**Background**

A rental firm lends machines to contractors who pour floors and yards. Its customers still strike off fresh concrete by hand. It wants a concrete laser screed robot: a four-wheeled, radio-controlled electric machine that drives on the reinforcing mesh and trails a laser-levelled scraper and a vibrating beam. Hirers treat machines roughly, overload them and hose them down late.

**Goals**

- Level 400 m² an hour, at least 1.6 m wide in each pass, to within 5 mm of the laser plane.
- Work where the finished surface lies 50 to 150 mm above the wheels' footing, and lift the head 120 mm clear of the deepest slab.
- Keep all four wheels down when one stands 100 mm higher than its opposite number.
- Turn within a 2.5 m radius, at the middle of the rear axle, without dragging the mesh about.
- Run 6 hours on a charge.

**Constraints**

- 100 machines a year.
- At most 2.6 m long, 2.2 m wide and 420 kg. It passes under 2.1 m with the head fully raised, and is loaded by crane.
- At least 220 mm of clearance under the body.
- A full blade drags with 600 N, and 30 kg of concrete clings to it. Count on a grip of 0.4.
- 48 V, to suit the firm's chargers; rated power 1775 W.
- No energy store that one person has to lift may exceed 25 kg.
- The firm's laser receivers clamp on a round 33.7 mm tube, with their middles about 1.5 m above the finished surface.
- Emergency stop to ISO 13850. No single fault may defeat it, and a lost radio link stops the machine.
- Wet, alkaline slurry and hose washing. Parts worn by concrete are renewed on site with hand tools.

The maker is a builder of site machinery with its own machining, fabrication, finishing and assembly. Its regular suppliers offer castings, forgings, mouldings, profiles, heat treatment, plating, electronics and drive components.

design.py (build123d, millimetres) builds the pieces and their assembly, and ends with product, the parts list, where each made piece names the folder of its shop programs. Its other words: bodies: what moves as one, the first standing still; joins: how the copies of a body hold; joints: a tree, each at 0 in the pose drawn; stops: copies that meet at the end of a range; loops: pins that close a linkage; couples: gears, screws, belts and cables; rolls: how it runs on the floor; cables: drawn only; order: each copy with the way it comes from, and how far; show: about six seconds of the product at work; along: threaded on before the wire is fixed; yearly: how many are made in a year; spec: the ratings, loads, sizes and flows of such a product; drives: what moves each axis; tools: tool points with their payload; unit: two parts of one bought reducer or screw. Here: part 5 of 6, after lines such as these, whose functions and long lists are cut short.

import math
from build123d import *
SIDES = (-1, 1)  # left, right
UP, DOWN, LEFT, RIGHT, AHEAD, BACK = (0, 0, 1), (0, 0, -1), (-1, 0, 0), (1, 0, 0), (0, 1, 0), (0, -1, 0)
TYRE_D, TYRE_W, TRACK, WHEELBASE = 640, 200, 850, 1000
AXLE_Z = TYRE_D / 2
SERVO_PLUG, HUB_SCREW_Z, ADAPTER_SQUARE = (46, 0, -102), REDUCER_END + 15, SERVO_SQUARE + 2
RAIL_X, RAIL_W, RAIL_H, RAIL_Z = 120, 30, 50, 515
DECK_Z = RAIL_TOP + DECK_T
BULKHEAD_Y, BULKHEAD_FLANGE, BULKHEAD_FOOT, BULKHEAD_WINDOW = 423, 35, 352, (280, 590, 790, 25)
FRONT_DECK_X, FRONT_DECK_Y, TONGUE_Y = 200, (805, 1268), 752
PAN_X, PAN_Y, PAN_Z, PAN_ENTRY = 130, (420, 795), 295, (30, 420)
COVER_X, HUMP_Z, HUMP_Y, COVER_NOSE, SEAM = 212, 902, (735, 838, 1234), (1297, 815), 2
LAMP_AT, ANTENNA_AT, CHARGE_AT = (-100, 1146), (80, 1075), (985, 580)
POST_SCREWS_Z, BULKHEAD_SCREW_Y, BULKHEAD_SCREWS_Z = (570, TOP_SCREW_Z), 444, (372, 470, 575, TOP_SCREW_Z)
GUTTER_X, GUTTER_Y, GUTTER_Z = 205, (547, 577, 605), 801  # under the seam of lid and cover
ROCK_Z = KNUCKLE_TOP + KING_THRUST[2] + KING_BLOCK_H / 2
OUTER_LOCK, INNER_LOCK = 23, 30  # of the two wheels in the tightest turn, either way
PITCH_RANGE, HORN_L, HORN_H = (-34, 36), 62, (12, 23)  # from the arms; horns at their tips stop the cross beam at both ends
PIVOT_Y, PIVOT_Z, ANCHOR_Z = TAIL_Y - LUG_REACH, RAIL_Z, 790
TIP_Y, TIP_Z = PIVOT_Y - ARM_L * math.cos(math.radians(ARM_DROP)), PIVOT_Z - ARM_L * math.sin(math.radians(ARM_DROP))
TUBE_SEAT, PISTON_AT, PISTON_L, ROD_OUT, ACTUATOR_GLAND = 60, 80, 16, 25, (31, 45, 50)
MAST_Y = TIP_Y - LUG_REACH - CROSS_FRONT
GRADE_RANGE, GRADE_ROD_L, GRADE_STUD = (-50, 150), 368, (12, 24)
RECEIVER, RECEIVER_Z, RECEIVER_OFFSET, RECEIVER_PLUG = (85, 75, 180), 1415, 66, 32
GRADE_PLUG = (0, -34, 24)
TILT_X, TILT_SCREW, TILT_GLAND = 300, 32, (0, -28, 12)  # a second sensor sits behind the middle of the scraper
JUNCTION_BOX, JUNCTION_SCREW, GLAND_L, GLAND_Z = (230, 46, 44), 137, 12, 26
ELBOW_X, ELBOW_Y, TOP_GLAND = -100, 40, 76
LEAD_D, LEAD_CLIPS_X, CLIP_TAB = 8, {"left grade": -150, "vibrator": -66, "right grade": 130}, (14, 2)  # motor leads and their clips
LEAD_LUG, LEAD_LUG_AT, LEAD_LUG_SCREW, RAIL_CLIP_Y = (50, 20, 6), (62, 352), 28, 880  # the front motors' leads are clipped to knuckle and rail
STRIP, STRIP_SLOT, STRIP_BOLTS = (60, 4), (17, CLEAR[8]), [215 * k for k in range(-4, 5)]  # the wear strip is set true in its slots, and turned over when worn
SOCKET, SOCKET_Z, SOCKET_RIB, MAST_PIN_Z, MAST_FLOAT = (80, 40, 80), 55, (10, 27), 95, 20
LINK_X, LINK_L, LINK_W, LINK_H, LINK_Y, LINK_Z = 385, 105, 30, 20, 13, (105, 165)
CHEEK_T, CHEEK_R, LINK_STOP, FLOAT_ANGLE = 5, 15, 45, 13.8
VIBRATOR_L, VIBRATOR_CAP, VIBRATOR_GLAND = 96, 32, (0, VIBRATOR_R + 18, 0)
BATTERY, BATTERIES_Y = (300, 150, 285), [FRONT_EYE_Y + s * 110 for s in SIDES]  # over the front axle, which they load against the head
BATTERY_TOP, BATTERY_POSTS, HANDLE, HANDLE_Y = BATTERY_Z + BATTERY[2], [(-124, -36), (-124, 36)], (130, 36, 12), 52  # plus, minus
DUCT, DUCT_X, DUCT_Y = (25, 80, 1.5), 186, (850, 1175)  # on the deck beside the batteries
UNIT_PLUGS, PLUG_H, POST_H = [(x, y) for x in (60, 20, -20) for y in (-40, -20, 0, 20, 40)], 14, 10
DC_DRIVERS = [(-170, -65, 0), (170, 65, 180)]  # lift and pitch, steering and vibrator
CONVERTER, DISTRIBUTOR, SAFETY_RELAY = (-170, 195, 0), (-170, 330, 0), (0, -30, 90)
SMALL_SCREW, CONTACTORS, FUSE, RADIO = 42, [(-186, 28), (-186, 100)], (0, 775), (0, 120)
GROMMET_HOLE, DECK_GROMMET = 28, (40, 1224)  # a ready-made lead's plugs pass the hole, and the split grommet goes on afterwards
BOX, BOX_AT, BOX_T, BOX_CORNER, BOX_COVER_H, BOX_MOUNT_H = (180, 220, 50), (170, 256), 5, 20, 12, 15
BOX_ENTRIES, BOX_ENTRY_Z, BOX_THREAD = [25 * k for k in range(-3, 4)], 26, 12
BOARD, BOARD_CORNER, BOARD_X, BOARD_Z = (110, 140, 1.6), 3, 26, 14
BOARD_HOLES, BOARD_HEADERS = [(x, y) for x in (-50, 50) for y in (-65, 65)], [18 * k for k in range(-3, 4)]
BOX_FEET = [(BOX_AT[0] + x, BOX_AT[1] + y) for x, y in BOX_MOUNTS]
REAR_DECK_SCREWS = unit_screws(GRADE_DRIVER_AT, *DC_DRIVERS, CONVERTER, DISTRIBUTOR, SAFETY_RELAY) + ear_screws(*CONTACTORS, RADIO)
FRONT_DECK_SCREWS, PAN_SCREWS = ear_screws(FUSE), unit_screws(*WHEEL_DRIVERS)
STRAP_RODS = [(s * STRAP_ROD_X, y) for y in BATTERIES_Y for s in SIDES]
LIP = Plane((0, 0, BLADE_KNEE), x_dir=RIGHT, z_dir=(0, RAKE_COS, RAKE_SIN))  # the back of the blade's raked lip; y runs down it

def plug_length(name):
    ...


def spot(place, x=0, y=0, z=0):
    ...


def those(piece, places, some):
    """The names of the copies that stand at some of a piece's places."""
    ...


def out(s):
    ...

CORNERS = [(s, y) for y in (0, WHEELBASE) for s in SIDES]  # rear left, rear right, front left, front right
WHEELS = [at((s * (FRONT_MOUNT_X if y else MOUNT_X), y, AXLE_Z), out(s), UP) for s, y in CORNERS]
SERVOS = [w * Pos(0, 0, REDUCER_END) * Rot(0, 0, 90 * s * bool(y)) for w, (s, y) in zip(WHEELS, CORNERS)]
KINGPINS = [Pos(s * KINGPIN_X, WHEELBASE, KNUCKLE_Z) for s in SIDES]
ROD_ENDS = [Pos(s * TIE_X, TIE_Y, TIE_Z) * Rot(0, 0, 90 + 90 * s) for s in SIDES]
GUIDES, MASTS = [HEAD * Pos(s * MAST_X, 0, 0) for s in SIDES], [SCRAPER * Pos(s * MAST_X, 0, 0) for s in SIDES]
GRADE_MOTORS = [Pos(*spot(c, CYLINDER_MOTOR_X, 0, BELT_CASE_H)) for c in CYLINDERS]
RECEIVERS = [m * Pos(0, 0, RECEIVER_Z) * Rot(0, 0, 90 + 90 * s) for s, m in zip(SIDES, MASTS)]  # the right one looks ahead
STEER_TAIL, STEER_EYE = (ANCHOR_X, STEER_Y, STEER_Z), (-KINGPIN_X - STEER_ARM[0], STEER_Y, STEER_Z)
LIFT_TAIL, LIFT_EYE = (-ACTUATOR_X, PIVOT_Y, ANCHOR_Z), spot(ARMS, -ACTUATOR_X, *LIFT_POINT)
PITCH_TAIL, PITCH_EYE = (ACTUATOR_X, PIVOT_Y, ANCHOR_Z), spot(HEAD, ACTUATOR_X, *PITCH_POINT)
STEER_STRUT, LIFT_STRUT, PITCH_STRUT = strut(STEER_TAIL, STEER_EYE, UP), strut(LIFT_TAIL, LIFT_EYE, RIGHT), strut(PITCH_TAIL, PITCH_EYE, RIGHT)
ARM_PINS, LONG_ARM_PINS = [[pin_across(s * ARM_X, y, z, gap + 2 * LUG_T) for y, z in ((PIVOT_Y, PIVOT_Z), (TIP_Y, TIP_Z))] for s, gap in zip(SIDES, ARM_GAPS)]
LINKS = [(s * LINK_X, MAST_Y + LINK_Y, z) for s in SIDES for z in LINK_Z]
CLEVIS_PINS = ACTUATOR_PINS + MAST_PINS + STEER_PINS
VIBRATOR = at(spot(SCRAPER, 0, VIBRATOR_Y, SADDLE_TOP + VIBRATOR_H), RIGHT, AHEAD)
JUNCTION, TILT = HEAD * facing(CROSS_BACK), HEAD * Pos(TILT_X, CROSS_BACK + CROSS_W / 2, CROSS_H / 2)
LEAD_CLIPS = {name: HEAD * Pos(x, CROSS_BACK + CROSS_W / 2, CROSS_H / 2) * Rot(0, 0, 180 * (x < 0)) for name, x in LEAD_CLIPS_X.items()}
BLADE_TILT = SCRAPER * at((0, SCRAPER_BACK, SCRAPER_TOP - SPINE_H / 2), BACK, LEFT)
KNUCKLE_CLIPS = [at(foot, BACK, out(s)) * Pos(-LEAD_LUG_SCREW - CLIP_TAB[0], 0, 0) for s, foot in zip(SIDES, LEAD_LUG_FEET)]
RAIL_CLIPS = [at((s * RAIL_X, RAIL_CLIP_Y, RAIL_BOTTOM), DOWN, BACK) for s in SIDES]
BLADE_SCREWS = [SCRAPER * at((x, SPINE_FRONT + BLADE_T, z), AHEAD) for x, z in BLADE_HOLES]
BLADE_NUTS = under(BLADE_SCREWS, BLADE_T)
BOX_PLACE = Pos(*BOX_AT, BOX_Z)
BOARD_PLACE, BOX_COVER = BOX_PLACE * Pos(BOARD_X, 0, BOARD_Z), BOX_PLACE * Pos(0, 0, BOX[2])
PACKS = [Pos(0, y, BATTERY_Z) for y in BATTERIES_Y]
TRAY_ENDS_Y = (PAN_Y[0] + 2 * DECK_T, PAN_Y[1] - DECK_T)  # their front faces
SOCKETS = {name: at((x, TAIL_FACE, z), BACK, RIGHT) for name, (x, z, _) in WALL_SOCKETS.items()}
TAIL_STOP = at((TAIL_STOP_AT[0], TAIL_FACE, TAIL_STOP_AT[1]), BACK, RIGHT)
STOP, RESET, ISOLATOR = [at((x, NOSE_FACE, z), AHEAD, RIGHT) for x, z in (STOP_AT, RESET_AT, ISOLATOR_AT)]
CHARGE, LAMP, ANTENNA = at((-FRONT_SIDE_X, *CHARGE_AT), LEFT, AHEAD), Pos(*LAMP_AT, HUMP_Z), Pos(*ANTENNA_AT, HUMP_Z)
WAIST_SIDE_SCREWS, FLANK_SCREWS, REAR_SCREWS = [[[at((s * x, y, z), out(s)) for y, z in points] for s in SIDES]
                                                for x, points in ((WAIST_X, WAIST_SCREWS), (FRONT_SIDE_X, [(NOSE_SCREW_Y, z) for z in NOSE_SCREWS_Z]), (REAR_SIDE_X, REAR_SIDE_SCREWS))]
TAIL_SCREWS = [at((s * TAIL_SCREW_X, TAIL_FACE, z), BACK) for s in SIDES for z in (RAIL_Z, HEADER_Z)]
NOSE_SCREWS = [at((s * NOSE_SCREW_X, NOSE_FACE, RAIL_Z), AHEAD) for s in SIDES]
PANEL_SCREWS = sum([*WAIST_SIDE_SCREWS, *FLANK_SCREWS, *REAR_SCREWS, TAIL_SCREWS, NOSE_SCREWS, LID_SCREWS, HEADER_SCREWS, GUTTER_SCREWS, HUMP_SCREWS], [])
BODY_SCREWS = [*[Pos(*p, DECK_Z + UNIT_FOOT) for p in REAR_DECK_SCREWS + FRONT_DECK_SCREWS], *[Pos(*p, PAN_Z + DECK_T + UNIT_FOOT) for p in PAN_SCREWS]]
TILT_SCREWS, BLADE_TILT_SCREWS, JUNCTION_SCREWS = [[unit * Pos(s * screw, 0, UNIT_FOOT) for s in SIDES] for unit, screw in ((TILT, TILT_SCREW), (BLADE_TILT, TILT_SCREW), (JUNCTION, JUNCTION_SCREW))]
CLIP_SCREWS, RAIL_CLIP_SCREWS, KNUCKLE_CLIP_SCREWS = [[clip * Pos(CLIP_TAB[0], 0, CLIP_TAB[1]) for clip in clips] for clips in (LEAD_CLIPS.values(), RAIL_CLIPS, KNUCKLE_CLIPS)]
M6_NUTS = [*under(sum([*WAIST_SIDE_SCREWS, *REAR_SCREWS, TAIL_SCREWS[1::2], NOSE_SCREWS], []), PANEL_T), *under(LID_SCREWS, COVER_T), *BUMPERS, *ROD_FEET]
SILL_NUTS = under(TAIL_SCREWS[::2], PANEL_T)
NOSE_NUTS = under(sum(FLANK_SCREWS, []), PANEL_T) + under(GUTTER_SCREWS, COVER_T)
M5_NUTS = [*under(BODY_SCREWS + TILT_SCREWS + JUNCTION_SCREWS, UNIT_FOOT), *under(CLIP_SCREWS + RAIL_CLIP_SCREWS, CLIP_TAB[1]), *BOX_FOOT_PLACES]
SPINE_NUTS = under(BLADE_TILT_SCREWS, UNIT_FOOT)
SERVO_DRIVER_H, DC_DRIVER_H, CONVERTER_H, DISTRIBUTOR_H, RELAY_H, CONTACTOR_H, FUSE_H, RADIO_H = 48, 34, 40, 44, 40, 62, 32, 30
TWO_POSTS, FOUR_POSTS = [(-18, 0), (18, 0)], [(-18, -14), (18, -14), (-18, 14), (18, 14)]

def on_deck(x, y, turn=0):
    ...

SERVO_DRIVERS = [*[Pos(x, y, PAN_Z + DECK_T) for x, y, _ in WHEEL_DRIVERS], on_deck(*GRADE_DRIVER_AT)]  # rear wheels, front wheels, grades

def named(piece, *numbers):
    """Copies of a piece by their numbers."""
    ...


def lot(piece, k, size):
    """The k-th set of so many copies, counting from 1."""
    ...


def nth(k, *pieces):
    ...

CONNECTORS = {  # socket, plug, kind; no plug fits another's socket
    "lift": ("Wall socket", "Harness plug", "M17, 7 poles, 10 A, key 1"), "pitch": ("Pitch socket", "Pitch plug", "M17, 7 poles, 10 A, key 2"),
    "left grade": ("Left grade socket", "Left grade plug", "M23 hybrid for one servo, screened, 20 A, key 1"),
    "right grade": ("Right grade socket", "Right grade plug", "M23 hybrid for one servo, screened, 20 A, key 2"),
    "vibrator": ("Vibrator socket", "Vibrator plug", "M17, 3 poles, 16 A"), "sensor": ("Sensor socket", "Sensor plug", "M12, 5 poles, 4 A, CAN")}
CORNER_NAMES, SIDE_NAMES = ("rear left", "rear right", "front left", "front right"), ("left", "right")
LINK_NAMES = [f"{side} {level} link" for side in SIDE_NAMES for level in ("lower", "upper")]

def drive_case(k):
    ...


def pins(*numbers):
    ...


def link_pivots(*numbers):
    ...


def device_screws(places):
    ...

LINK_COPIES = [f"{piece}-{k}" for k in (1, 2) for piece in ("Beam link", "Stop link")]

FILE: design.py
HEAD_SCREWS = device_screws(TILT_SCREWS + JUNCTION_SCREWS + CLIP_SCREWS)

BODIES = {
    "frame": ["Rail-1"],
    "front axle": ["Axle beam-1", "Rock boss-1", "Axle doubler-1", "Steering anchor-1", *nth(2, "Fork post", "Fork cheek"), *pins(8), *lot("Kingpin block", 1, 2), *lot("Kingpin bush", 1, 4),
                   *lot("Kingpin seal", 1, 4), *lot("Grease nipple", 1, 2), *lot("Rock bush", 1, 2)],
    **{f"{side} knuckle": [*nth(k, "Knuckle plate", "Knuckle arm", "Kingpin", "Rod end ball", "Rod end bolt", "Rod end washer", "Rod end nut"), *lot("Knuckle gusset", k, 2),
                           *nth(k, "Kingpin washer", "Kingpin nut", "Lock stop", "Lead lug"), *lot("Thrust washer", k, 2), f"Lead clip-{k + 5}", *device_screws([KNUCKLE_CLIP_SCREWS[k - 1]]),
                           *drive_case(k + 2), *(nth(1, "Fork post", "Fork cheek") + pins(7) if k == 1 else [])] for k, side in enumerate(SIDE_NAMES, 1)},
    **{f"{corner} wheel": [*nth(k, "Tyre", "Rim", "Hub", "Axle shaft", "Shaft washer", "Shaft nut", "Split pin", "Reducer output"), *lot("Bearing inner ring", k, 2), *lot("Key", k, 2),
                           *lot("Wheel stud", k, 4), *lot("Wheel nut", k, 4)] for k, corner in enumerate(CORNER_NAMES, 1)},
    **{f"{corner} rotor": nth(k, "Wheel motor rotor", "Reducer input", "Motor set screw") for k, corner in enumerate(CORNER_NAMES, 1)},
    "tie rod": ["Tie rod-1", *lot("Rod end", 1, 2), *lot("Tie rod nut", 1, 2)],
    "steering case": nth(1, "Short actuator gearbox", "Short actuator tube"), "steering rod": ["Short actuator rod-1"],
    "lift case": nth(2, "Short actuator gearbox", "Short actuator tube"), "lift rod": ["Short actuator rod-2"],
    "pitch case": nth(1, "Long actuator gearbox", "Long actuator tube"), "pitch rod": ["Long actuator rod-1"],
    "arms": ["Arm tie-1", *lot("Arm tube", 1, 2), *lot("Arm eye", 1, 2), *lot("Stop eye", 1, 2), *lot("Lift lug", 1, 2), *lot("Arm bush", 1, 8), *pins(3)],
    "cross beam": ["Cross beam-1", "Junction box-1", "Tilt sensor-1", *lot("Arm lug", 2, 4), *nth(2, "Arm pin", "Long arm pin"), *named("Large shim", 2, 4), *named("Large clip", 2, 4), *pins(4),
                   *HEAD_SCREWS, *[screw.replace("Device screw", "Small rivet nut") for screw in HEAD_SCREWS], *lot("Lead clip", 1, 3), *lot("Guide dowel", 1, 4),
                   *[c for k in (1, 2) for c in nth(k, "Pitch lever", "Guide plate", "Cross beam plug", "Guide block", "Guide tube", "Guide collar", "Wiper cap", "Cylinder base", "Grade cylinder", "Grade motor")],
                   *lot("Guide bush", 1, 4), *lot("Mast wiper", 1, 4), *lot("Wiper screw", 1, 8), *lot("Guide set screw", 1, 4), *lot("Guide screw", 1, 8), *lot("Base screw", 1, 16)],
    **{f"{side} mast": [*nth(k, "Lower mast", "Mast bush", "Upper mast", "Mast coupling", "Mast plug", "Rod hood", "Hood pad", "Hood cap", "Hood nut", "Grade rod", "Receiver", "Receiver clamp", "Receiver knob"),
                        *lot("Coupling screw", k, 2), *pins(k + 4)] for k, side in enumerate(SIDE_NAMES, 1)},
    "scraper": ["Scraper spine-1", "Blade-1", "Pinned socket-1", "Slotted socket-1", *lot("End cap", 1, 2), *lot("End plate", 1, 2), *lot("End plate screw", 1, 4), *lot("Socket rib", 1, 4),
                *lot("Scraper cheek", 1, 4), *link_pivots(1, 3, 5, 7), "Wear strip-1", *lot("Strip screw", 1, len(STRIP_BOLTS)), *lot("Strip nut", 1, len(STRIP_BOLTS)),
                *lot("Stop bar", 1, 2), *lot("Link bolt", 3, 4), *lot("Link nut", 3, 4), *lot("Socket gib", 1, 4), *lot("Gib screw", 1, 8), *lot("Gib nut", 1, 8),
                "Tilt sensor-2", *lot("Spine rivet nut", 1, 2), *device_screws(BLADE_TILT_SCREWS),
                *lot("Blade rivet nut", 1, len(BLADE_NUTS)), *lot("Blade screw", 1, len(BLADE_SCREWS))],
    **{name: [copy, *lot("Link bush", k, 4), *(nth(k // 2, "Float screw", "Float nut") if k % 2 == 0 else [])] for k, (name, copy) in enumerate(zip(LINK_NAMES, LINK_COPIES), 1)},
    "beam": ["Beam-1", "Vibrator saddle-1", "Vibrator case-1", *lot("Hanger saddle", 1, 2), *lot("Hanger foot", 1, 2), *lot("Hanger cheek", 1, 4), *lot("Beam isolator", 1, 4), *lot("Isolator nut", 1, 8),
             *lot("Saddle screw", 1, 8), *lot("Rib screw", 1, 8), *lot("Saddle washer", 1, 8), *lot("Saddle nut", 1, 16),
             *lot("Vibrator cap", 1, 2), *lot("Vibrator bolt", 1, 4), *lot("Vibrator nut", 1, 4), *link_pivots(2, 4, 6, 8)],
    "vibrator rotor": ["Vibrator rotor-1"],
}


def joined(how, first, others):
    return [[first, other, how] for other in others]


M6_HOSTS = [*[host for k in (1, 2) for host in nth(k, "Rail", "Rail", "Waist post")], *[host for k in (1, 2) for host in (*nth(k, "Rear post", "Rear post", "Side stay"), *["Bulkhead-1"] * len(BULKHEAD_SCREWS_Z))],
            *["Header-1"] * 2, *["Nose tube-1"] * 2, *["Bulkhead-1"] * 2, "Rail-1", "Rail-2", *["Front deck-1"] * len(STRAP_RODS)]
M5_HOSTS = [*["Rear deck-1"] * len(REAR_DECK_SCREWS), *["Front deck-1"] * len(FRONT_DECK_SCREWS), *["Belly pan-1"] * len(PAN_SCREWS), *["Cross beam-1"] * len(HEAD_SCREWS),
            "Rail-1", "Rail-2", *["Rear deck-1"] * len(BOX_FEET)]
RIVETED = [(f"{kind} rivet nut-{k}", host, place)
           for kind, hosts, places in (("Large", M6_HOSTS, M6_NUTS), ("Small", M5_HOSTS, M5_NUTS), ("Nose", ["Nose panel-1"] * 4 + ["Lid gutter-1"] * 2, NOSE_NUTS),
                                       ("Sill", ["Sill-1"] * 2, SILL_NUTS), ("Spine", ["Scraper spine-1"] * 2, SPINE_NUTS),
                                       ("Blade", ["Scraper spine-1"] * len(BLADE_NUTS), BLADE_NUTS))
           for k, (host, place) in enumerate(zip(hosts, places), 1)]

# Welds are MIG fillets; the decks, the trays and the front cover are stitch welded.
# Screws and studs without a lock nut get medium thread locker, which stands as no join
JOINS = [
    *[j for k in (1, 2) for j in (
        *joined("weld", f"Rail-{k}", ["Sill-1", "Nose tube-1", "Rear deck-1", "Front deck-1", "Bulkhead-1", "Belly pan-1", *nth(k, "Front post", "Waist post"), *lot("Axle tube", 1, 2), *lot("Rock bracket", 1, 2)]),
        *joined("weld", f"Drive plate-{k}", lot("Axle tube", 1, 2)), *joined("weld", f"Rear post-{k}", ["Sill-1", "Header-1"]), [f"Front post-{k}", "Eye bar-1", "weld"],
        [f"Waist post-{k}", "Lid gutter-1", "weld"], [f"Side stay-{k}", "Rear deck-1", "weld"], [f"Battery tray-{k}", "Front deck-1", "weld"], [f"Battery tray-{k}", f"Battery mat-{k}", "glue"],
        *joined("weld", f"Arm tube-{k}", ["Arm tie-1", *nth(k, "Arm eye", "Stop eye")]), *joined("weld", f"Knuckle arm-{k}", nth(k, "Knuckle plate", "Kingpin", "Lock stop")),
        *joined("weld", f"Knuckle plate-{k}", [*lot("Knuckle gusset", k, 2), f"Lead lug-{k}"]), *joined("weld", f"Knuckle arm-{k}", lot("Knuckle gusset", k, 2)),
        *joined("weld", f"Hanger foot-{k}", lot("Hanger cheek", k, 2)), *joined("weld", f"Rod hood-{k}", nth(k, "Hood pad", "Hood cap")),
        *joined("press", f"Kingpin block-{k}", lot("Kingpin bush", k, 2) + lot("Kingpin seal", k, 2)), [f"Lower mast-{k}", f"Mast bush-{k}", "press"],
        *joined("press", f"Guide tube-{k}", nth(k, "Guide block", "Guide collar")), [f"Guide block-{k}", f"Mast wiper-{2 * k - 1}", "press"], [f"Guide collar-{k}", f"Mast wiper-{2 * k}", "press"],
        [f"Upper mast-{k}", f"Mast plug-{k}", "press"], *joined("press", f"Guide plate-{k}", lot("Guide dowel", k, 2)),
        *joined("press", f"Arm eye-{k}", lot("Arm bush", 2 * k - 1, 2)), *joined("press", f"Stop eye-{k}", lot("Arm bush", 2 * k, 2)),
        *joined("weld", f"Corner deck-{k}", [f"Rail-{k}", "Bulkhead-1"]), ["Lid-1", f"Lid seal-{k}", "glue"], ["Cover top-1", f"Cover seal-{k}", "glue"],
        *[[other, rib, "weld"] for tube, rib in enumerate(lot("Drive gusset", k, 2), 1) for other in (f"Drive plate-{k}", f"Axle tube-{tube}")],
        [f"Battery strap-{k}", f"Strap pad-{k}", "glue"])],
    *joined("weld", "Fork post-1", ["Knuckle arm-1", "Fork cheek-1"]), *joined("weld", "Fork post-2", ["Steering anchor-1", "Fork cheek-2"]),
    ["Front deck-1", "Cable duct-1", "glue"], ["Box cover-1", "Box gasket-1", "glue"], *joined("weld", "Eye bar-1", lot("Eye pad", 2, 2) + lot("Cover pad", 2, 2)),
    *joined("weld", "Sill-1", lot("Arm lug", 1, 4)), *joined("weld", "Header-1", lot("Actuator lug", 1, 4) + lot("Eye pad", 1, 2) + lot("Cover pad", 1, 2)),
    *joined("weld", "Belly pan-1", lot("Tray end", 1, 2)), ["Rear deck-1", "Bulkhead-1", "weld"], *joined("weld", "Cover top-1", lot("Cover cheek", 1, 2)),
    *joined("weld", "Axle beam-1", ["Rock boss-1", "Axle doubler-1", *lot("Kingpin block", 1, 2)]), ["Axle doubler-1", "Steering anchor-1", "weld"], *joined("weld", "Arm tie-1", lot("Lift lug", 1, 2)),
    *joined("weld", "Cross beam-1", lot("Arm lug", 2, 4) + lot("Pitch lever", 1, 2) + lot("Guide plate", 1, 2)),
    *joined("weld", "Scraper spine-1", [*lot("End cap", 1, 2), *lot("Socket rib", 1, 4), *lot("Scraper cheek", 1, 4)]),
    *joined("weld", "Pinned socket-1", lot("Socket rib", 1, 2)), *joined("weld", "Slotted socket-1", lot("Socket rib", 2, 2)),
    *[j for k in range(1, 5) for j in (
        *joined("press", f"Axle shaft-{k}", lot("Bearing inner ring", k, 2)), [f"Hub housing-{k}", f"Hub seal-{k}", "press"],
        *joined("press", LINK_COPIES[k - 1], lot("Link bush", k, 4)))],
    *joined("press", "Rock boss-1", lot("Rock bush", 1, 2)), *joined("press", "Cross beam-1", lot("Cross beam plug", 1, 2)),
    *[[host, nut, "stake"] for nut, host, _ in RIVETED],
]


def hinge(name, on, moves, point, axis, **more):
    return {"name": name, "type": "hinge", "on": on, "moves": moves, "at": point, "axis": axis, **more}


def slide(name, on, moves, point, axis, **more):
    return {**hinge(name, on, moves, point, axis, **more), "type": "slide"}


def actuator_joints(name, on, tail, eye, pin_axis):
    way = tuple((Vector(eye) - Vector(tail)).normalized())
    return [hinge(f"{name} actuator swing", on, f"{name} case", tail, pin_axis), slide(f"{name} actuator stroke", f"{name} case", f"{name} rod", eye, way)]


CARRIERS = ("frame", "frame", "left knuckle", "right knuckle")
HANGER_PINS = [(x, y - LINK_L, z) for x, y, z in LINKS]
JOINTS = [
    hinge("axle rock", "frame", "front axle", (0, WHEELBASE, ROCK_Z), AHEAD, range=(-8, 8), holds_by="load"),  # the ground sets it
    hinge("steering", "front axle", "left knuckle", spot(KINGPINS[0], z=40), UP, range=(-OUTER_LOCK, INNER_LOCK)),
    hinge("right kingpin", "front axle", "right knuckle", spot(KINGPINS[1], z=40), UP),
    hinge("tie rod swing", "left knuckle", "tie rod", spot(ROD_ENDS[0]), UP),
    *actuator_joints("steering", "front axle", STEER_TAIL, STEER_EYE, UP),
    *[hinge(f"{corner} wheel", on, f"{corner} wheel", spot(w, z=48), LEFT) for corner, on, w in zip(CORNER_NAMES, CARRIERS, WHEELS)],
    *[hinge(f"{corner} motor", on, f"{corner} rotor", spot(m, z=-40), LEFT) for corner, on, m in zip(CORNER_NAMES, CARRIERS, SERVOS)],
    hinge("lift", "frame", "arms", (0, PIVOT_Y, PIVOT_Z), LEFT, range=(-26, 28)),
    hinge("pitch", "arms", "cross beam", (0, TIP_Y, TIP_Z), RIGHT, range=PITCH_RANGE),  # measured from the arms; the controller keeps the masts within 8 degrees of plumb
    *actuator_joints("lift", "frame", LIFT_TAIL, LIFT_EYE, RIGHT),
    *actuator_joints("pitch", "frame", PITCH_TAIL, PITCH_EYE, RIGHT),
    *[slide(f"{side} grade", "cross beam", f"{side} mast", spot(g), UP, range=GRADE_RANGE) for side, g in zip(SIDE_NAMES, GUIDES)],
    hinge("blade roll", "left mast", "scraper", spot(MASTS[0], z=MAST_PIN_Z), AHEAD),
    hinge("beam float", "scraper", LINK_NAMES[0], LINKS[0], LEFT, range=(0, FLOAT_ANGLE), holds_by="load"),  # it hangs on its screws as they are set, and rides up over what stands proud
    *[hinge(f"{name} swing", "scraper", name, p, LEFT) for name, p in zip(LINK_NAMES[1:], LINKS[1:])],
    hinge("hanger swing", LINK_NAMES[0], "beam", HANGER_PINS[0], LEFT),
    hinge("vibrator", "beam", "vibrator rotor", spot(VIBRATOR), RIGHT),
]
LOOPS = [
    {"between": ["tie rod", "right knuckle"], "at": spot(ROD_ENDS[1]), "axis": UP},
    {"between": ["steering rod", "left knuckle"], "at": STEER_EYE, "axis": UP},
    {"between": ["lift rod", "arms"], "at": LIFT_EYE, "axis": RIGHT},
    {"between": ["pitch rod", "cross beam"], "at": PITCH_EYE, "axis": RIGHT},
    {"between": ["scraper", "right mast"], "type": "slot", "at": spot(MASTS[1], z=MAST_PIN_Z), "axis": AHEAD, "along": RIGHT},
    *[{"between": [name, "beam"], "at": p, "axis": LEFT} for name, p in zip(LINK_NAMES[1:], HANGER_PINS[1:])],
]
STOPS = [
    {"joint": "axle rock", "at": 8, "between": ["Axle beam-1", "Axle bumper-1"]}, {"joint": "axle rock", "at": -8, "between": ["Axle beam-1", "Axle bumper-2"]},
    {"joint": "steering", "at": INNER_LOCK, "between": ["Lock stop-1", "Axle beam-1"]}, {"joint": "steering", "at": -OUTER_LOCK, "between": ["Lock stop-2", "Axle beam-1"]},
    {"joint": "beam float", "at": FLOAT_ANGLE, "between": ["Beam link-1", "Stop bar-1"]}, {"joint": "beam float", "at": 0, "between": ["Float screw-1", "Stop bar-1"]},
    *[{"joint": "pitch", "at": end, "between": ["Cross beam-1", "Stop eye-1"]} for end in PITCH_RANGE],
    *[{"joint": f"{side} grade", "at": end, "between": nth(k, "Grade rod", "Grade cylinder")} for k, side in enumerate(SIDE_NAMES, 1) for end in GRADE_RANGE],
]
# Wheels: 0.8 N m x 250 x 0.8, the peak limited to the reducer's rating. The actuators' 5 kN act at their shortest levers:
# steering 80 mm, lift 143 mm, and pitch 80 mm with the masts within 8 degrees of plumb. The pitch actuator spans both joints,
# so its end switches guard only its stroke: the controller watches the cross beam's tilt sensor, and the arms' horns are the last stop.
# In a pass it levels the scraper's own sensor instead, and so takes out the 8 mrad by which a full blade bends the masts and twists the cross beam.
# These three have no brake, but screws that lock themselves
DRIVES = [
    *[{"joint": f"{corner} wheel", "by": nth(k, "Wheel motor", "Wheel motor rotor"), "rated": 160, "peak": 175, "speed": 72, "brake": True} for k, corner in enumerate(CORNER_NAMES, 1)],
    {"joint": "steering", "by": nth(1, "Short actuator tube", "Short actuator rod"), "rated": 400, "peak": 500, "speed": 9, "brake": True},
    {"joint": "lift", "by": nth(2, "Short actuator tube", "Short actuator rod"), "rated": 715, "peak": 890, "speed": 4, "brake": True},
    {"joint": "pitch", "by": nth(1, "Long actuator tube", "Long actuator rod"), "rated": 400, "peak": 500, "speed": 6, "brake": True},
    *[{"joint": f"{side} grade", "by": nth(k, "Grade cylinder", "Grade rod"), "rated": 1500, "peak": 2200, "speed": 60, "brake": True} for k, side in enumerate(SIDE_NAMES, 1)],
    {"joint": "vibrator", "by": nth(1, "Vibrator case", "Vibrator rotor"), "rated": 0.48, "peak": 1.2, "speed": 18000},
]


# ---- Cables


def cable(d, finish, *stops, bend=4):
    """A lead through (body, point) stops; its corners are rounded to so many diameters, or as far as the runs allow."""
    points = [Vector(p) for _, p in stops]
    runs = [b - a for a, b in zip(points, points[1:])]
    ways = [run.normalized() for run in runs]
    leans = [0, *[math.tan(math.radians(a.get_angle(b) / 2)) for a, b in zip(ways, ways[1:])], 0]
    through = [(stops[0][0], points[0], ways[0])]
    for k in range(1, len(runs)):
        cut = leans[k] * min(bend * d, *[runs[j].length / max(leans[j] + leans[j + 1], 1e-6) for j in (k - 1, k)])
        through += [(stops[k][0], points[k] - ways[k - 1] * cut, ways[k - 1]), (stops[k][0], points[k] + ways[k] * cut, ways[k])]
    through.append((stops[-1][0], points[-1], ways[-1]))
    apart = [through[0], *[b for a, b in zip(through, through[1:-1]) if (b[1] - a[1]).length > 1 and (b[1] - points[-1]).length > 1], through[-1]]
    return {"d": d, "finish": finish, "through": [[body, [round(v, 2) for v in point], [round(v, 3) for v in way]] for body, point, way in apart]}


def on(body, *points):
    return [(body, point) for point in points]


def port(body, place, point, way, stub):
    """Where a lead leaves a device, and its straight end."""
    return on(body, spot(place, *point), spot(place, *(Vector(point) + Vector(way) * stub)))


def loom(d, finish, start, end, level, *by):
    """A lead inside the body: it goes plumb from both ends to its level, and runs by the turns (x, y), or (x, y, z) where it leaves that level."""
    turns = [(*turn, level)[:3] for turn in by]
    first, last = (turns[0][2], turns[-1][2]) if turns else (level, level)
    stops = start + on("frame", (*start[-1][1][:2], first), *turns, (*end[-1][1][:2], last)) + end[::-1]
    return cable(d, finish, stops[0], *[b for a, b in zip(stops, stops[1:]) if math.dist(a[1], b[1]) > 1])


def plug(unit, k):
    place, height = unit
    return on("frame", spot(place, *UNIT_PLUGS[k], height + PLUG_H))


def post(device, k, aside=0):
    where, height, posts = device
    return on("frame", spot(on_deck(*where), posts[k][0], posts[k][1] + aside, height + POST_H))


def behind(place, depth, x=0, stub=45):
    """The terminals at the back of a panel device."""
    return port("frame", place, (x, 0, -depth), DOWN, stub)


def header(k, stub):
    """From the plug in the board's k-th header out through its gland."""
    edge, wall = -BOARD[0] / 2, -BOX[0] / 2
    return (port("frame", BOARD_PLACE, (edge, BOARD_HEADERS[k], BOARD[2] + 3), LEFT, 14)
            + port("frame", BOX_PLACE, (wall + 18, BOX_ENTRIES[k], BOX_ENTRY_Z), LEFT, 40 + stub))

def pack_lead(pack, k):
    """Up from a battery's plug and over to the left, so that the battery lifts out once it is unplugged."""
    x, y, z = spot(PACKS[pack], *BATTERY_POSTS[k], BATTERY[2] + POST_H)
    return on("frame", (x, y, z), (x, y, z + 26), (PACK_LANE, y, z + 26))


def waist(lane):
    """From beside the batteries into the waist."""
    return [(PACK_LANE, CROSSING_Y), (lane, CROSSING_Y)]


def ducted(y, z, x=DUCT_X - 4):
    """Back through the duct from y, and into the waist."""
    return [(x, y, z), (x, CROSSING_Y, z), (WAIST_LANE, CROSSING_Y, z)]


def aft(y, z, lane, x=DUCT_X - 4):
    """The same, and on through the bulkhead's window."""
    return [*ducted(y, z, x), (WAIST_LANE, TONGUE_Y - 10, z), (WAIST_LANE, GUTTER_Y[2]), (lane, BULKHEAD_Y + 50), (lane, BULKHEAD_Y - 20)]


def pan_entry(end, s, reach):
    """Through a grommet in the belly pan's rear (0) or front (1) end."""
    y, inward = TRAY_ENDS_Y[end], -SIDES[end]
    return on("frame", *[(s * PAN_ENTRY[0], y + inward * along, PAN_ENTRY[1]) for along in (-45, reach)])


def rear_motor(k):
    x, y, z = spot(SERVOS[k], *SERVO_PLUG)
    return on("frame", (x, y, z), (x, y, PAN_ENTRY[1])) + pan_entry(0, SIDES[k], 22)


def through_clip(body, clip, *reaches):
    return on(body, *[spot(clip, 0, along, LEAD_D / 2 + CLIP_TAB[1]) for along in reaches])


def front_motor(k):
    """Along the motor to the knuckle's clip, in a loop over the tie rod that takes steering and axle rock, and through the rail's clip."""
    s, knuckle = SIDES[k], f"{SIDE_NAMES[k]} knuckle"
    rising = through_clip(knuckle, KNUCKLE_CLIPS[k], s * (AXLE_Z - LEAD_LUG_AT[1]), s * 20)
    x, y, z = spot(SERVOS[k + 2], *SERVO_PLUG)
    return [*on(knuckle, (x, y, z), (x, rising[0][1][1], z)), *rising, (knuckle, (s * 228, WHEELBASE - 52, 405)),
            *on("frame", (s * 228, WHEELBASE - 52, 455), (s * 195, RAIL_CLIP_Y, 465)), *through_clip("frame", RAIL_CLIPS[k], -s * 30, s * (RAIL_X - PAN_ENTRY[0])), *pan_entry(1, s, 25)]


def gland(x, y, way, stub):
    """A gland of the junction box, by its place along the face that it stands on."""
    reach = Vector(way[0] * (JUNCTION_BOX[0] / 2 + GLAND_L), way[1] * (JUNCTION_BOX[1] / 2 + GLAND_L))
    return port("cross beam", JUNCTION, tuple(Vector(x, y, GLAND_Z * (way != DOWN)) + reach), way, stub)


def wall_plug(name, stub):
    return port("frame", SOCKETS[name], (0, 0, plug_length(name)), UP, stub)


def wall_back(name, stub=30):
    return behind(SOCKETS[name], 22, stub=stub)


def slack(name, x):
    """From a plug in the rear wall, in a loop that lets the arms swing, and over their tie."""
    return [*wall_plug(name, 45), ("frame", (x, -325, 440)), ("arms", (x, -425, 545))]


def clipped(name):
    """Over the cross beam through its clip."""
    x, y, z = spot(LEAD_CLIPS[name], z=LEAD_D / 2 + CLIP_TAB[1])
    return on("cross beam", *[(x, y + along, z) for along in (60, 10, -10, -65, -100)])


def actuator_gland(name, place, s, stub):
    return port(f"{name} case", place, (s * ACTUATOR_GLAND[0], *ACTUATOR_GLAND[1:]), out(s), stub)


PACK_LANE, WAIST_LANE, CROSSING_Y, NOSE_LANE = -180, 90, 815, 1210
REAR_DRIVER, FRONT_DRIVER, GRADE_DRIVER = [(place, SERVO_DRIVER_H) for place in SERVO_DRIVERS]
HEAD_DRIVER, STEERING_DRIVER = [(on_deck(*where), DC_DRIVER_H) for where in DC_DRIVERS]
SUPPLY, FUSES, RELAY = (on_deck(*CONVERTER), CONVERTER_H), (on_deck(*DISTRIBUTOR), DISTRIBUTOR_H), (on_deck(*SAFETY_RELAY), RELAY_H)
FIRST_CONTACTOR, SECOND_CONTACTOR = [(where, CONTACTOR_H, FOUR_POSTS) for where in CONTACTORS]
MAIN_FUSE, REMOTE = (FUSE, FUSE_H, TWO_POSTS), (RADIO, RADIO_H, FOUR_POSTS)
RED_LEAD, BLACK_LEAD, SIGNAL_LEAD, STOP_LEAD, MOTOR_LEAD = "#b01c1c rubber", "black rubber", "#8d9096 rubber", "#e0b020 rubber", "#e07818 rubber"
STEERING_LEAD = [*actuator_gland("steering", STEER_STRUT[0], 1, 30), ("steering case", (0, 1150, 468)), *on("frame", (*DECK_GROMMET, 480), (*DECK_GROMMET, DECK_Z + 10))]

# Rails
#   48 V, 60 A: both batteries' plus - main fuse - isolator - two contactors in series - distribution block - five drivers, and back to the batteries' minus; 16 mm2.
#   48 V, live side (10 mm2, under the main fuse): through two fused ways of the block, 5 A to the converter, so the controller lives with the drives cut, and 30 A from the charge socket.
#   24 V, 6 A: converter - controller board, through its 5 A fuse and a 50 A reverse-polarity MOSFET; 3.3 A with all loads on. It feeds the safety relay, the radio, the lamp and the head's sensors.
#   24 V RUN, 3 A: the safety relay's first output - board - the first contactor's coil, and the drive bus, from which the servo drivers lift the brakes.
#   5 V and 3.3 V, 0.3 A: on the board.
# Stop circuit, with no software in it
#   Both channels of the safety relay run through the nose button, the tail button and the radio's stop contacts. Its first output is RUN, its second the
#   second contactor's coil. It closes again on the reset button or on the radio's start contact, which lie in parallel, and only if both contactors' mirror
#   contacts show them open. So after a lost link or a remote stop it is restarted from the transmitter; a stop button stays down until it is released by hand.
# Loads
#   Wheel motors, 4 x 250 W, 7 A at the limited peak, with brake and encoder: rear and front servo drivers, one hybrid lead each.
#   Grade motors, 2 x 150 W, 10 A peak, with brake and encoder: grade servo driver - each its own socket and unbroken screened lead.
#   Lift and pitch, 150 W each, with potentiometers and end switches: first DC driver - their own sockets.
#   Steering 150 W, with potentiometer: second DC driver. Vibrator 150 W: second DC driver - its own socket.
#   Laser receivers and both tilt sensors: head CAN bus, board - sensor socket - junction box. Radio and drivers: drive CAN bus.
#   Lamp and the first contactor's coil: the board's two switched outputs. Lamp and antenna unplug under the front cover.
#   Steering, lift and pitch run only now and then; while screeding the robot draws about 700 W of the batteries' 4.8 kWh.
LOOM = [
    (8, RED_LEAD, pack_lead(0, 0), post(MAIN_FUSE, 0, -4), 756, *waist(-110)),
    (8, RED_LEAD, pack_lead(1, 0), post(MAIN_FUSE, 0, 4), 732, *waist(-110)),
    (8, RED_LEAD, behind(ISOLATOR, 40, 5, 25), post(MAIN_FUSE, 1), 625, *ducted(NOSE_LANE, 576)[:2], (WAIST_LANE + 20, CROSSING_Y, 576), (50, CROSSING_Y)),
    (8, RED_LEAD, behind(ISOLATOR, 40, -5, 25), post(FIRST_CONTACTOR, 0, -4), 700, *aft(NOSE_LANE, 566, -60)),
    (8, RED_LEAD, post(FIRST_CONTACTOR, 1), post(SECOND_CONTACTOR, 0), 645),
    (8, RED_LEAD, post(SECOND_CONTACTOR, 1), plug(FUSES, 5), 655),
    (6, RED_LEAD, post(FIRST_CONTACTOR, 0, 4), plug(FUSES, 10), 670),
    (8, BLACK_LEAD, pack_lead(0, 1), plug(FUSES, 9), 744, *waist(-90), (-90, 450)),
    (8, BLACK_LEAD, pack_lead(1, 1), plug(FUSES, 8), 720, *waist(-90), (-90, 450)),
    (8, BLACK_LEAD, behind(CHARGE, 25, stub=26), plug(FUSES, 7), 680, (PACK_LANE, 940), *waist(-90), (-90, 450)),
    (6, BLACK_LEAD, plug(FUSES, 6), plug(SUPPLY, 0), 622, (-130, 285)),
    (8, BLACK_LEAD, plug(FUSES, 4), plug(REAR_DRIVER, 2), 630),
    (8, BLACK_LEAD, plug(FUSES, 3), plug(FRONT_DRIVER, 0), 645),
    (8, BLACK_LEAD, plug(FUSES, 2), plug(GRADE_DRIVER, 0), 690),
    (8, BLACK_LEAD, plug(FUSES, 1), plug(STEERING_DRIVER, 0), 660),
    (8, BLACK_LEAD, plug(FUSES, 0), plug(HEAD_DRIVER, 4), 635),
    (5, BLACK_LEAD, plug(SUPPLY, 1), header(0, 20), 625),
    (5, SIGNAL_LEAD, header(1, 20), wall_back("sensor"), 710, (-40, -90)),
    (5, SIGNAL_LEAD, header(2, 20), plug(STEERING_DRIVER, 1), 640),
    (5, SIGNAL_LEAD, header(3, 30), post(REMOTE, 2), 616),
    (5, SIGNAL_LEAD, header(4, 20), post(FIRST_CONTACTOR, 3), 675),
    (5, STOP_LEAD, header(5, 20), plug(RELAY, 0), 700, (20, 250)),
    (5, SIGNAL_LEAD, behind(LAMP, 22, stub=18) + on("frame", (DUCT_X + 7, LAMP_AT[1], HUMP_Z - 40)), header(6, 20), 630, *aft(LAMP_AT[1], 550, 80, DUCT_X + 7)),
    (5, STOP_LEAD, behind(STOP, 45, stub=16), plug(RELAY, 2), 745, *aft(NOSE_LANE + 4, 606, 0)),
    (5, STOP_LEAD, behind(RESET, 45, stub=16), plug(RELAY, 3), 757, *aft(NOSE_LANE + 4, 614, -20)),
    (5, STOP_LEAD, behind(TAIL_STOP, 45, stub=20), plug(RELAY, 5), 678),
    (5, STOP_LEAD, post(REMOTE, 1), plug(RELAY, 1), 620),
    (5, STOP_LEAD, post(REMOTE, 3), plug(RELAY, 6), 633),
    (5, STOP_LEAD, post(SECOND_CONTACTOR, 3), plug(RELAY, 4), 645),
    (5, STOP_LEAD, post(SECOND_CONTACTOR, 2), post(FIRST_CONTACTOR, 2), 635, (-228, 95), (-228, 60)),
    (5, SIGNAL_LEAD, plug(STEERING_DRIVER, 2), plug(GRADE_DRIVER, 1), 630, (145, 45), (145, -25)),
    (5, SIGNAL_LEAD, plug(GRADE_DRIVER, 2), plug(HEAD_DRIVER, 2), 625),
    (5, SIGNAL_LEAD, plug(HEAD_DRIVER, 3), plug(REAR_DRIVER, 0), 770),
    (5, SIGNAL_LEAD, plug(REAR_DRIVER, 1), plug(FRONT_DRIVER, 1), 390, (95, 490), (95, 640)),
    (3, BLACK_LEAD, behind(ANTENNA, 22, stub=10) + on("frame", (DUCT_X + 7, ANTENNA_AT[1], HUMP_Z - 32)), post(REMOTE, 0), 665, *aft(ANTENNA_AT[1], 557, -18, DUCT_X + 7)),
    (LEAD_D, MOTOR_LEAD, rear_motor(0), plug(REAR_DRIVER, 4), PAN_ENTRY[1]),
    (LEAD_D, MOTOR_LEAD, rear_motor(1), plug(REAR_DRIVER, 3), PAN_ENTRY[1]),
    (LEAD_D, MOTOR_LEAD, front_motor(0), plug(FRONT_DRIVER, 3), PAN_ENTRY[1]),
    (LEAD_D, MOTOR_LEAD, front_motor(1), plug(FRONT_DRIVER, 4), PAN_ENTRY[1]),
    (LEAD_D, BLACK_LEAD, STEERING_LEAD, plug(STEERING_DRIVER, 3), 732, *aft(DECK_GROMMET[1], 591, 30)),
    (LEAD_D, BLACK_LEAD, plug(HEAD_DRIVER, 1), wall_back("lift"), 715),
    (LEAD_D, BLACK_LEAD, plug(HEAD_DRIVER, 0), wall_back("pitch"), 645),
    (LEAD_D, MOTOR_LEAD, plug(GRADE_DRIVER, 4), wall_back("left grade", 70), 735),
    (LEAD_D, MOTOR_LEAD, plug(GRADE_DRIVER, 3), wall_back("right grade"), 715),
    (LEAD_D, BLACK_LEAD, plug(STEERING_DRIVER, 4), wall_back("vibrator"), 722),
]
HEAD_LEADS = [
    *[cable(LEAD_D, BLACK_LEAD, *wall_plug(name, 45), ("frame", (s * 150, -335, 675)), ("frame", (s * 110, -310, 715)), *actuator_gland(name, place, s, 55)[::-1], bend=12)
      for s, name, place in zip(SIDES, ("lift", "pitch"), (LIFT_STRUT[0], PITCH_STRUT[0]))],
    cable(6, BLACK_LEAD, *slack("sensor", -115), *gland(ELBOW_X, ELBOW_Y, DOWN, 70)[::-1], bend=12),
    *[cable(LEAD_D, SIGNAL_LEAD, *slack(name, s * 155), *clipped(name), *on("cross beam", (s * 300, MAST_Y - 25, TIP_Z + 15), (s * 430, MAST_Y - 55, TIP_Z - 25), (s * 560, MAST_Y - 75, TIP_Z - 25)),
            *port("cross beam", motor, GRADE_PLUG, BACK, 45)[::-1], bend=12) for s, name, motor in zip(SIDES, ("left grade", "right grade"), GRADE_MOTORS)],
    cable(5, BLACK_LEAD, *gland(0, 0, RIGHT, 50), ("cross beam", (TILT_X - 35, MAST_Y - 5, TIP_Z + 35)), *port("cross beam", TILT, TILT_GLAND, BACK, 25)[::-1], bend=12),
    cable(5, BLACK_LEAD, *gland(0, 0, BACK, 45), ("cross beam", (-125, MAST_Y + 10, 330)), ("scraper", (-125, MAST_Y + 10, 240)), *port("scraper", BLADE_TILT, TILT_GLAND, BACK, 55)[::-1], bend=12),
    cable(LEAD_D, BLACK_LEAD, *slack("vibrator", -80), *clipped("vibrator"), ("cross beam", (-120, -735, 370)), ("beam", (-130, -785, 260)), *port("beam", VIBRATOR, VIBRATOR_GLAND, AHEAD, 50)[::-1], bend=20),
    cable(12, BLACK_LEAD, *port("left mast", RECEIVERS[0], (0, -RECEIVER_OFFSET, -RECEIVER_PLUG), DOWN, 25), *on("left mast", (-500, -675, 1290), (-480, -685, 1000)),
          *on("cross beam", (-450, -695, 680), (-300, -670, 565)), *gland(0, 0, LEFT, 60)[::-1], bend=40),
    cable(16, BLACK_LEAD, *port("right mast", RECEIVERS[1], (0, -RECEIVER_OFFSET, -RECEIVER_PLUG), DOWN, 120), ("right mast", (430, -630, 1040)),
          *on("cross beam", (335, -640, 790), (232, -640, 630)), *gland(TOP_GLAND, 0, AHEAD, 60)[::-1], bend=40),
]
CABLES = [loom(*lead) for lead in LOOM] + HEAD_LEADS


def put(copies, way=None, travel=60, **more):
    return {"put": [copies] if isinstance(copies, str) else copies, **({"from": way, "travel": travel} if way else {}), **more}


def group(name, *steps):
    return {"group": name, "steps": list(steps)}


def pinning(piece, size, places, *numbers, earlier_clips=0):
    """Each pin goes in from its head's side; its shim goes over its tip, and its clip comes from across."""
    along = lambda n, x, z: tuple(round(a - b, 6) for a, b in zip(spot(places[n - 1], x, 0, z), spot(places[n - 1])))
    return [step for n in numbers for step in (put(f"{piece}-{n}", along(n, 0, 1)), put(f"{size} shim-{n + earlier_clips}", path=[along(n, 0, -8), along(n, -40, 0)]),
                                               put(f"{size} clip-{n + earlier_clips}", along(n, -1, 0)))]


def riveting(*hosts):
    """The rivet nuts of these pieces, each from the side of its screw."""
    ways = {}
    for nut, host, place in RIVETED:
        if host in hosts:
            ways.setdefault(tuple(round(a - b) for a, b in zip(spot(place, z=1), spot(place))), []).append(nut)
    return [put(nuts, way, 30) for way, nuts in ways.items()]


def hub_unit(k, s):
    return group(f"hub unit {k}", put(f"Axle shaft-{k}"),
                 put(nth(2 * k - 1, "Bearing inner ring", "Bearing outer ring"), out(-s), 80), put(f"Bearing spacer-{k}", out(s), 160),
                 put(nth(2 * k, "Bearing inner ring", "Bearing outer ring"), out(s), 120), put(lot("Key", k, 2), UP),
                 put(f"Hub housing-{k}", out(s), 190), put(f"Circlip-{k}", out(-s), 70), put(f"Hub seal-{k}", out(s), 90))


def wheel_drive(k):
    s = CORNERS[k - 1][0]
    return [group(f"gear motor {k}", put(nth(k, "Reducer case", "Reducer output", "Reducer input")), put(nth(k, "Wheel motor", "Wheel motor rotor"), out(-s)), put(lot("Motor screw", k, 4), out(-s), 140),
                  put(f"Motor set screw-{k}", UP), put(f"Reducer plug-{k}", UP)),
            put(f"@gear motor {k}", path=[(-8 * s, 0, 0), (0, 0, -300)]), hub_unit(k, s), put(f"@hub unit {k}", out(s)), put(lot("Housing screw", k, 4), out(s)),
            group(f"hub {k}", put(f"Hub-{k}"), put(lot("Wheel stud", k, 4), out(-s))), put(f"@hub {k}", out(s)), put(f"Shaft washer-{k}", out(s)), put(f"Shaft nut-{k}", out(s)),
            put(f"Split pin-{k}", UP, 40)]


def knuckle(k, s):
    return [group(f"knuckle {k}", put(f"Knuckle arm-{k}"), put(f"Kingpin-{k}", DOWN), put(f"Knuckle plate-{k}", DOWN), put(lot("Knuckle gusset", k, 2), out(s)),
                  put(f"Lead lug-{k}", out(-s)), put(f"Lock stop-{k}", UP), *([put("Fork post-1", UP), put("Fork cheek-1", UP)] if k == 1 else []),
                  put(f"Lead clip-{k + 5}", BACK), put(device_screws([KNUCKLE_CLIP_SCREWS[k - 1]]), BACK), put(f"Thrust washer-{2 * k - 1}", UP, 120)),
            put(f"@knuckle {k}", DOWN), put(f"Thrust washer-{2 * k}", UP), put(f"Kingpin washer-{k}", UP), put(f"Kingpin nut-{k}", UP)]


def guide(k):
    return [group(f"guide {k}", put(f"Guide block-{k}"), put(f"Guide bush-{2 * k - 1}", UP), put(f"Mast wiper-{2 * k - 1}", DOWN), put(f"Guide tube-{k}", UP), put(f"Guide bush-{2 * k}", UP),
                  put(f"Guide collar-{k}", UP), put(lot("Guide set screw", k, 2), BACK), put(f"Cylinder base-{k}", DOWN), put(lot("Base screw", 2 * k - 1, 4), DOWN),
                  put(nth(k, "Grade cylinder", "Grade motor", "Grade rod"), UP), put(lot("Base screw", 2 * k, 4), DOWN)),
            put(lot("Guide dowel", k, 2), BACK), put(f"@guide {k}", BACK), put(lot("Guide screw", k, 4), AHEAD)]


def mast(k, s):
    """The mast enters both wipers from the heel: the upper one goes over its top afterwards. The nut on the grade rod is tightened last, with the mast run down."""
    return [group(f"mast {k}", put(f"Lower mast-{k}"), put(f"Mast bush-{k}", BACK, 30)), put(f"@mast {k}", UP, 700),
            put(f"Mast wiper-{2 * k}", UP, 250), put(f"Wiper cap-{k}", UP, 250), put(lot("Wiper screw", k, 4), UP),
            group(f"hood {k}", put(f"Rod hood-{k}"), put(f"Hood pad-{k}", out(-s)), put(f"Hood cap-{k}", UP)), put(f"@hood {k}", UP, 300),
            put(f"Mast coupling-{k}", UP), put(f"Upper mast-{k}", UP), put(lot("Coupling screw", k, 2), out(-s)), put(f"Hood nut-{k}", UP), put(f"Mast plug-{k}", UP)]


def bushed_link(k):
    """A link with its bushes and sleeves, and an upper one with its float screw, laid between the scraper's cheeks."""
    bushes = lot("Link bush", k, 4)
    screw = [] if k % 2 else [put(f"Float screw-{k // 2}", DOWN), put(f"Float nut-{k // 2}", UP)]
    return [group(f"link {k}", put(LINK_COPIES[k - 1]), put(bushes[::2], LEFT, 20), put(bushes[1::2], RIGHT, 20), put(lot("Link sleeve", k, 2), RIGHT), *screw), put(f"@link {k}", BACK, 150)]


def link_bolts(s, *numbers):
    return [put(named("Link bolt", *numbers), out(-s)), put(named("Link nut", *numbers), out(s), 20)]


def screws(places, way):
    return put(those("Panel screw", PANEL_SCREWS, places), way)


def side_panels(k, s, side):
    return [put(f"{side} front side-1", out(s)), screws(WAIST_SIDE_SCREWS[k - 1] + FLANK_SCREWS[k - 1], out(s)), put(f"{side} rear side-1", out(s)), screws(REAR_SCREWS[k - 1], out(s))]


def both(piece):
    return lot(piece, 1, 2)


def left_and_right(piece, size=1):
    return [put(lot(piece, k, size), out(s)) for k, s in enumerate(SIDES, 1)]


ORDER = [
    # Each weldment is welded, reamed and coated before bushes and rivet nuts go in; the order names only the placing
    put("Sill-1"), put(both("Rail"), AHEAD), put("Nose tube-1", AHEAD), put(both("Axle tube"), DOWN), *left_and_right("Drive plate"), put(lot("Drive gusset", 1, 4), DOWN), put(both("Rock bracket"), DOWN),
    group("pan", put("Belly pan-1"), put(both("Tray end"), UP)), put("@pan", DOWN), put(lot("Arm lug", 1, 4), BACK), put(both("Rear post"), UP),
    group("header", put("Header-1"), put(both("Eye pad") + both("Cover pad"), UP), put(lot("Actuator lug", 1, 4), BACK)),
    put("Rear deck-1", UP), put("Bulkhead-1", UP), put(both("Corner deck") + both("Side stay") + both("Waist post"), UP), put("Lid gutter-1", UP), put("@header", UP),
    put("Front deck-1", UP), put(both("Front post"), UP), put(both("Battery tray"), UP), put("Eye bar-1", UP), put(lot("Eye pad", 2, 2) + lot("Cover pad", 2, 2), UP),
    *riveting(*[host for _, host, _ in RIVETED if host not in ("Cross beam-1", "Nose panel-1", "Scraper spine-1")]), put(named("Lead clip", 4, 5), DOWN), put(device_screws(RAIL_CLIP_SCREWS), DOWN),
    put(both("Axle bumper"), DOWN), put("Deck grommet-1", UP), put(named("Deck grommet", 2, 3), BACK, 30), put(named("Deck grommet", 4, 5), AHEAD, 30), put("Edge trim-1", AHEAD, 30), put(lot("Lifting eye", 1, 4), UP),
    # Front axle and wheel drives
    group("front axle", put("Axle beam-1"), put("Rock boss-1", BACK), *left_and_right("Kingpin block"), put("Axle doubler-1", AHEAD), put("Steering anchor-1", AHEAD), put("Fork post-2", DOWN), put("Fork cheek-2", DOWN),
          put(named("Kingpin bush", 1, 3), DOWN), put(named("Kingpin bush", 2, 4), UP), put("Rock bush-1", BACK), put("Rock bush-2", AHEAD),
          put(named("Kingpin seal", 1, 3), DOWN), put(named("Kingpin seal", 2, 4), UP), put(both("Grease nipple"), BACK),
          *knuckle(1, -1), *knuckle(2, 1), put(both("Rod end washer"), UP),
          group("tie rod", put("Tie rod-1"), *left_and_right("Tie rod nut"), put(nth(1, "Rod end", "Rod end ball"), LEFT), put(nth(2, "Rod end", "Rod end ball"), RIGHT)),
          put("@tie rod", UP), put(both("Rod end bolt"), UP), put(both("Rod end nut"), DOWN),
          put(nth(1, "Short actuator gearbox", "Short actuator tube", "Short actuator rod"), AHEAD), *pinning("Clevis pin", "Small", CLEVIS_PINS, 7, 8)),
    put("@front axle", DOWN), put("Rock pin-1", path=[(0, -132, 0), (0, 0, 30), (-500, 0, 0)]), *[put(ring, path=[(0, 8, 0), (0, 0, -200)]) for ring in ("Rock shim-1", "Rock clip-1")],
    *[step for k in range(1, 5) for step in wheel_drive(k)],
    # Electrics
    put(lot("Servo driver", 1, 2), UP, 600),
    put(["Servo driver-3", *both("DC motor driver"), "Converter-1", "Distribution block-1", "Safety relay-1", *both("Contactor"), "Main fuse-1", "Radio receiver-1"], UP, 400),
    put(device_screws(BODY_SCREWS), UP, 600), put(lot("Box mount", 1, 4), UP), put(["Cable duct-1", *both("Battery mat")], UP), put(lot("Strap rod", 1, 4), UP),
    group("control box", put("Control box-1"), put(lot("Box gland", 1, len(BOX_ENTRIES)), LEFT), put("Box vent-1", BACK), put("Controller board-1", UP), put(lot("Board screw", 1, 4), UP)),
    put("@control box", UP), put(lot("Box nut", 1, 4), UP), group("box cover", put("Box cover-1"), put("Box gasket-1", DOWN)), put("@box cover", UP), put(lot("Box screw", 1, 4), UP),
    # Body
    group("tail", put("Tail panel-1"), put([*[f"{socket}-1" for socket, _, _ in CONNECTORS.values()], "Stop button-1"], BACK), put([*lot("Socket nut", 1, len(CONNECTORS)), "Panel nut-1"], AHEAD)),
    put("@tail", BACK), screws(TAIL_SCREWS, BACK),
    group("nose", put("Nose panel-1"), *riveting("Nose panel-1"), put(["Stop button-2", "Reset button-1", "Isolator-1"], AHEAD), put(named("Panel nut", 2, 3, 4), BACK)),
    put("@nose", AHEAD), screws(NOSE_SCREWS, AHEAD), *side_panels(1, -1, "Left"), *side_panels(2, 1, "Right"), put("Charge socket-1", LEFT), put("Panel nut-5", RIGHT, 30),
    put(both("Battery"), UP, 400), *[step for k in (1, 2) for step in (group(f"strap {k}", put(f"Battery strap-{k}"), put(f"Strap pad-{k}", DOWN)), put(f"@strap {k}", UP))], put(lot("Strap nut", 1, 4), UP),
    # Linkage and head
    group("arms", put("Arm tie-1"), put(both("Lift lug"), BACK), *left_and_right("Arm tube"), put(both("Arm eye"), AHEAD), put(both("Stop eye"), BACK),
          put(named("Arm bush", 1, 3, 5, 7), LEFT, 20), put(named("Arm bush", 2, 4, 6, 8), RIGHT, 20)),
    put("@arms", BACK), *pinning("Arm pin", "Large", ARM_PINS, 1), *pinning("Long arm pin", "Large", LONG_ARM_PINS, 1, earlier_clips=2),
    put(nth(2, "Short actuator gearbox", "Short actuator tube", "Short actuator rod"), (0, -1, 0.6), 300), *pinning("Clevis pin", "Small", CLEVIS_PINS, 1, 3),
    group("cross beam", put("Cross beam-1"), put(lot("Arm lug", 2, 4), AHEAD), put(both("Pitch lever"), UP), put(both("Guide plate"), BACK), *left_and_right("Cross beam plug"), *riveting("Cross beam-1"),
          put(["Tilt sensor-1", *lot("Lead clip", 1, 3)], UP), put(device_screws(TILT_SCREWS + CLIP_SCREWS), UP),
          put("Junction box-1", BACK), put(device_screws(JUNCTION_SCREWS), BACK), *guide(1), *guide(2)),
    put("@cross beam", BACK), *pinning("Arm pin", "Large", ARM_PINS, 2), *pinning("Long arm pin", "Large", LONG_ARM_PINS, 2, earlier_clips=2),
    put(nth(1, "Long actuator gearbox", "Long actuator tube", "Long actuator rod"), (0, -1, 0.6), 300), *pinning("Clevis pin", "Small", CLEVIS_PINS, 2, 4),
    put([f"{plug}-1" for _, plug, _ in CONNECTORS.values()], BACK, 20),
    *mast(1, -1), *mast(2, 1),
    group("scraper", put("Scraper spine-1"), *left_and_right("End cap"), put(lot("Socket rib", 1, 4), BACK), put(["Pinned socket-1", "Slotted socket-1"], BACK),
          put(lot("Scraper cheek", 1, 4), BACK), *riveting("Scraper spine-1"), put("Blade-1", AHEAD), put(lot("Blade screw", 1, len(BLADE_SCREWS)), AHEAD), *left_and_right("End plate"), *left_and_right("End plate screw", 2),
          put("Wear strip-1", tuple(LIP.z_dir), 150), put(lot("Strip screw", 1, len(STRIP_BOLTS)), tuple(LIP.z_dir)), put(lot("Strip nut", 1, len(STRIP_BOLTS)), tuple(-LIP.z_dir), 20),
          *[step for k in range(1, 5) for step in bushed_link(k)], put(both("Stop bar"), BACK, 120), *link_bolts(-1, 1, 3, 9, 10), *link_bolts(1, 5, 7, 11, 12),
          put("Tilt sensor-2", BACK), put(device_screws(BLADE_TILT_SCREWS), BACK), put(lot("Socket gib", 1, 4), UP, 90)),
    put("@scraper", DOWN, 100), *pinning("Clevis pin", "Small", CLEVIS_PINS, 5, 6), put(lot("Gib screw", 1, 8), BACK), put(lot("Gib nut", 1, 8), BACK),
    group("beam", put("Beam-1"),
          *[step for k in (1, 2) for step in (group(f"saddle {k}", put(f"Hanger saddle-{k}"), put(lot("Beam isolator", k, 2), UP), put(lot("Isolator nut", k + 2, 2), DOWN)), put(f"@saddle {k}", UP))],
          group("vibrator", put("Vibrator saddle-1"), put(["Vibrator case-1", "Vibrator rotor-1", *both("Vibrator cap")], UP), put(lot("Vibrator bolt", 1, 4), UP), put(lot("Vibrator nut", 1, 4), DOWN)),
          put("@vibrator", UP), put(lot("Saddle screw", 1, 8), BACK), put(lot("Saddle nut", 1, 8), AHEAD, 20), put(lot("Saddle washer", 1, 8), UP), put(lot("Rib screw", 1, 8), UP), put(lot("Saddle nut", 2, 8), DOWN, 20),
          *[step for k in (1, 2) for step in (group(f"hanger {k}", put(f"Hanger foot-{k}"), put(lot("Hanger cheek", k, 2), UP)), put(f"@hanger {k}", UP))], put(lot("Isolator nut", 1, 4), UP)),
    put("@beam", BACK), *link_bolts(-1, 2, 4), *link_bolts(1, 6, 8),
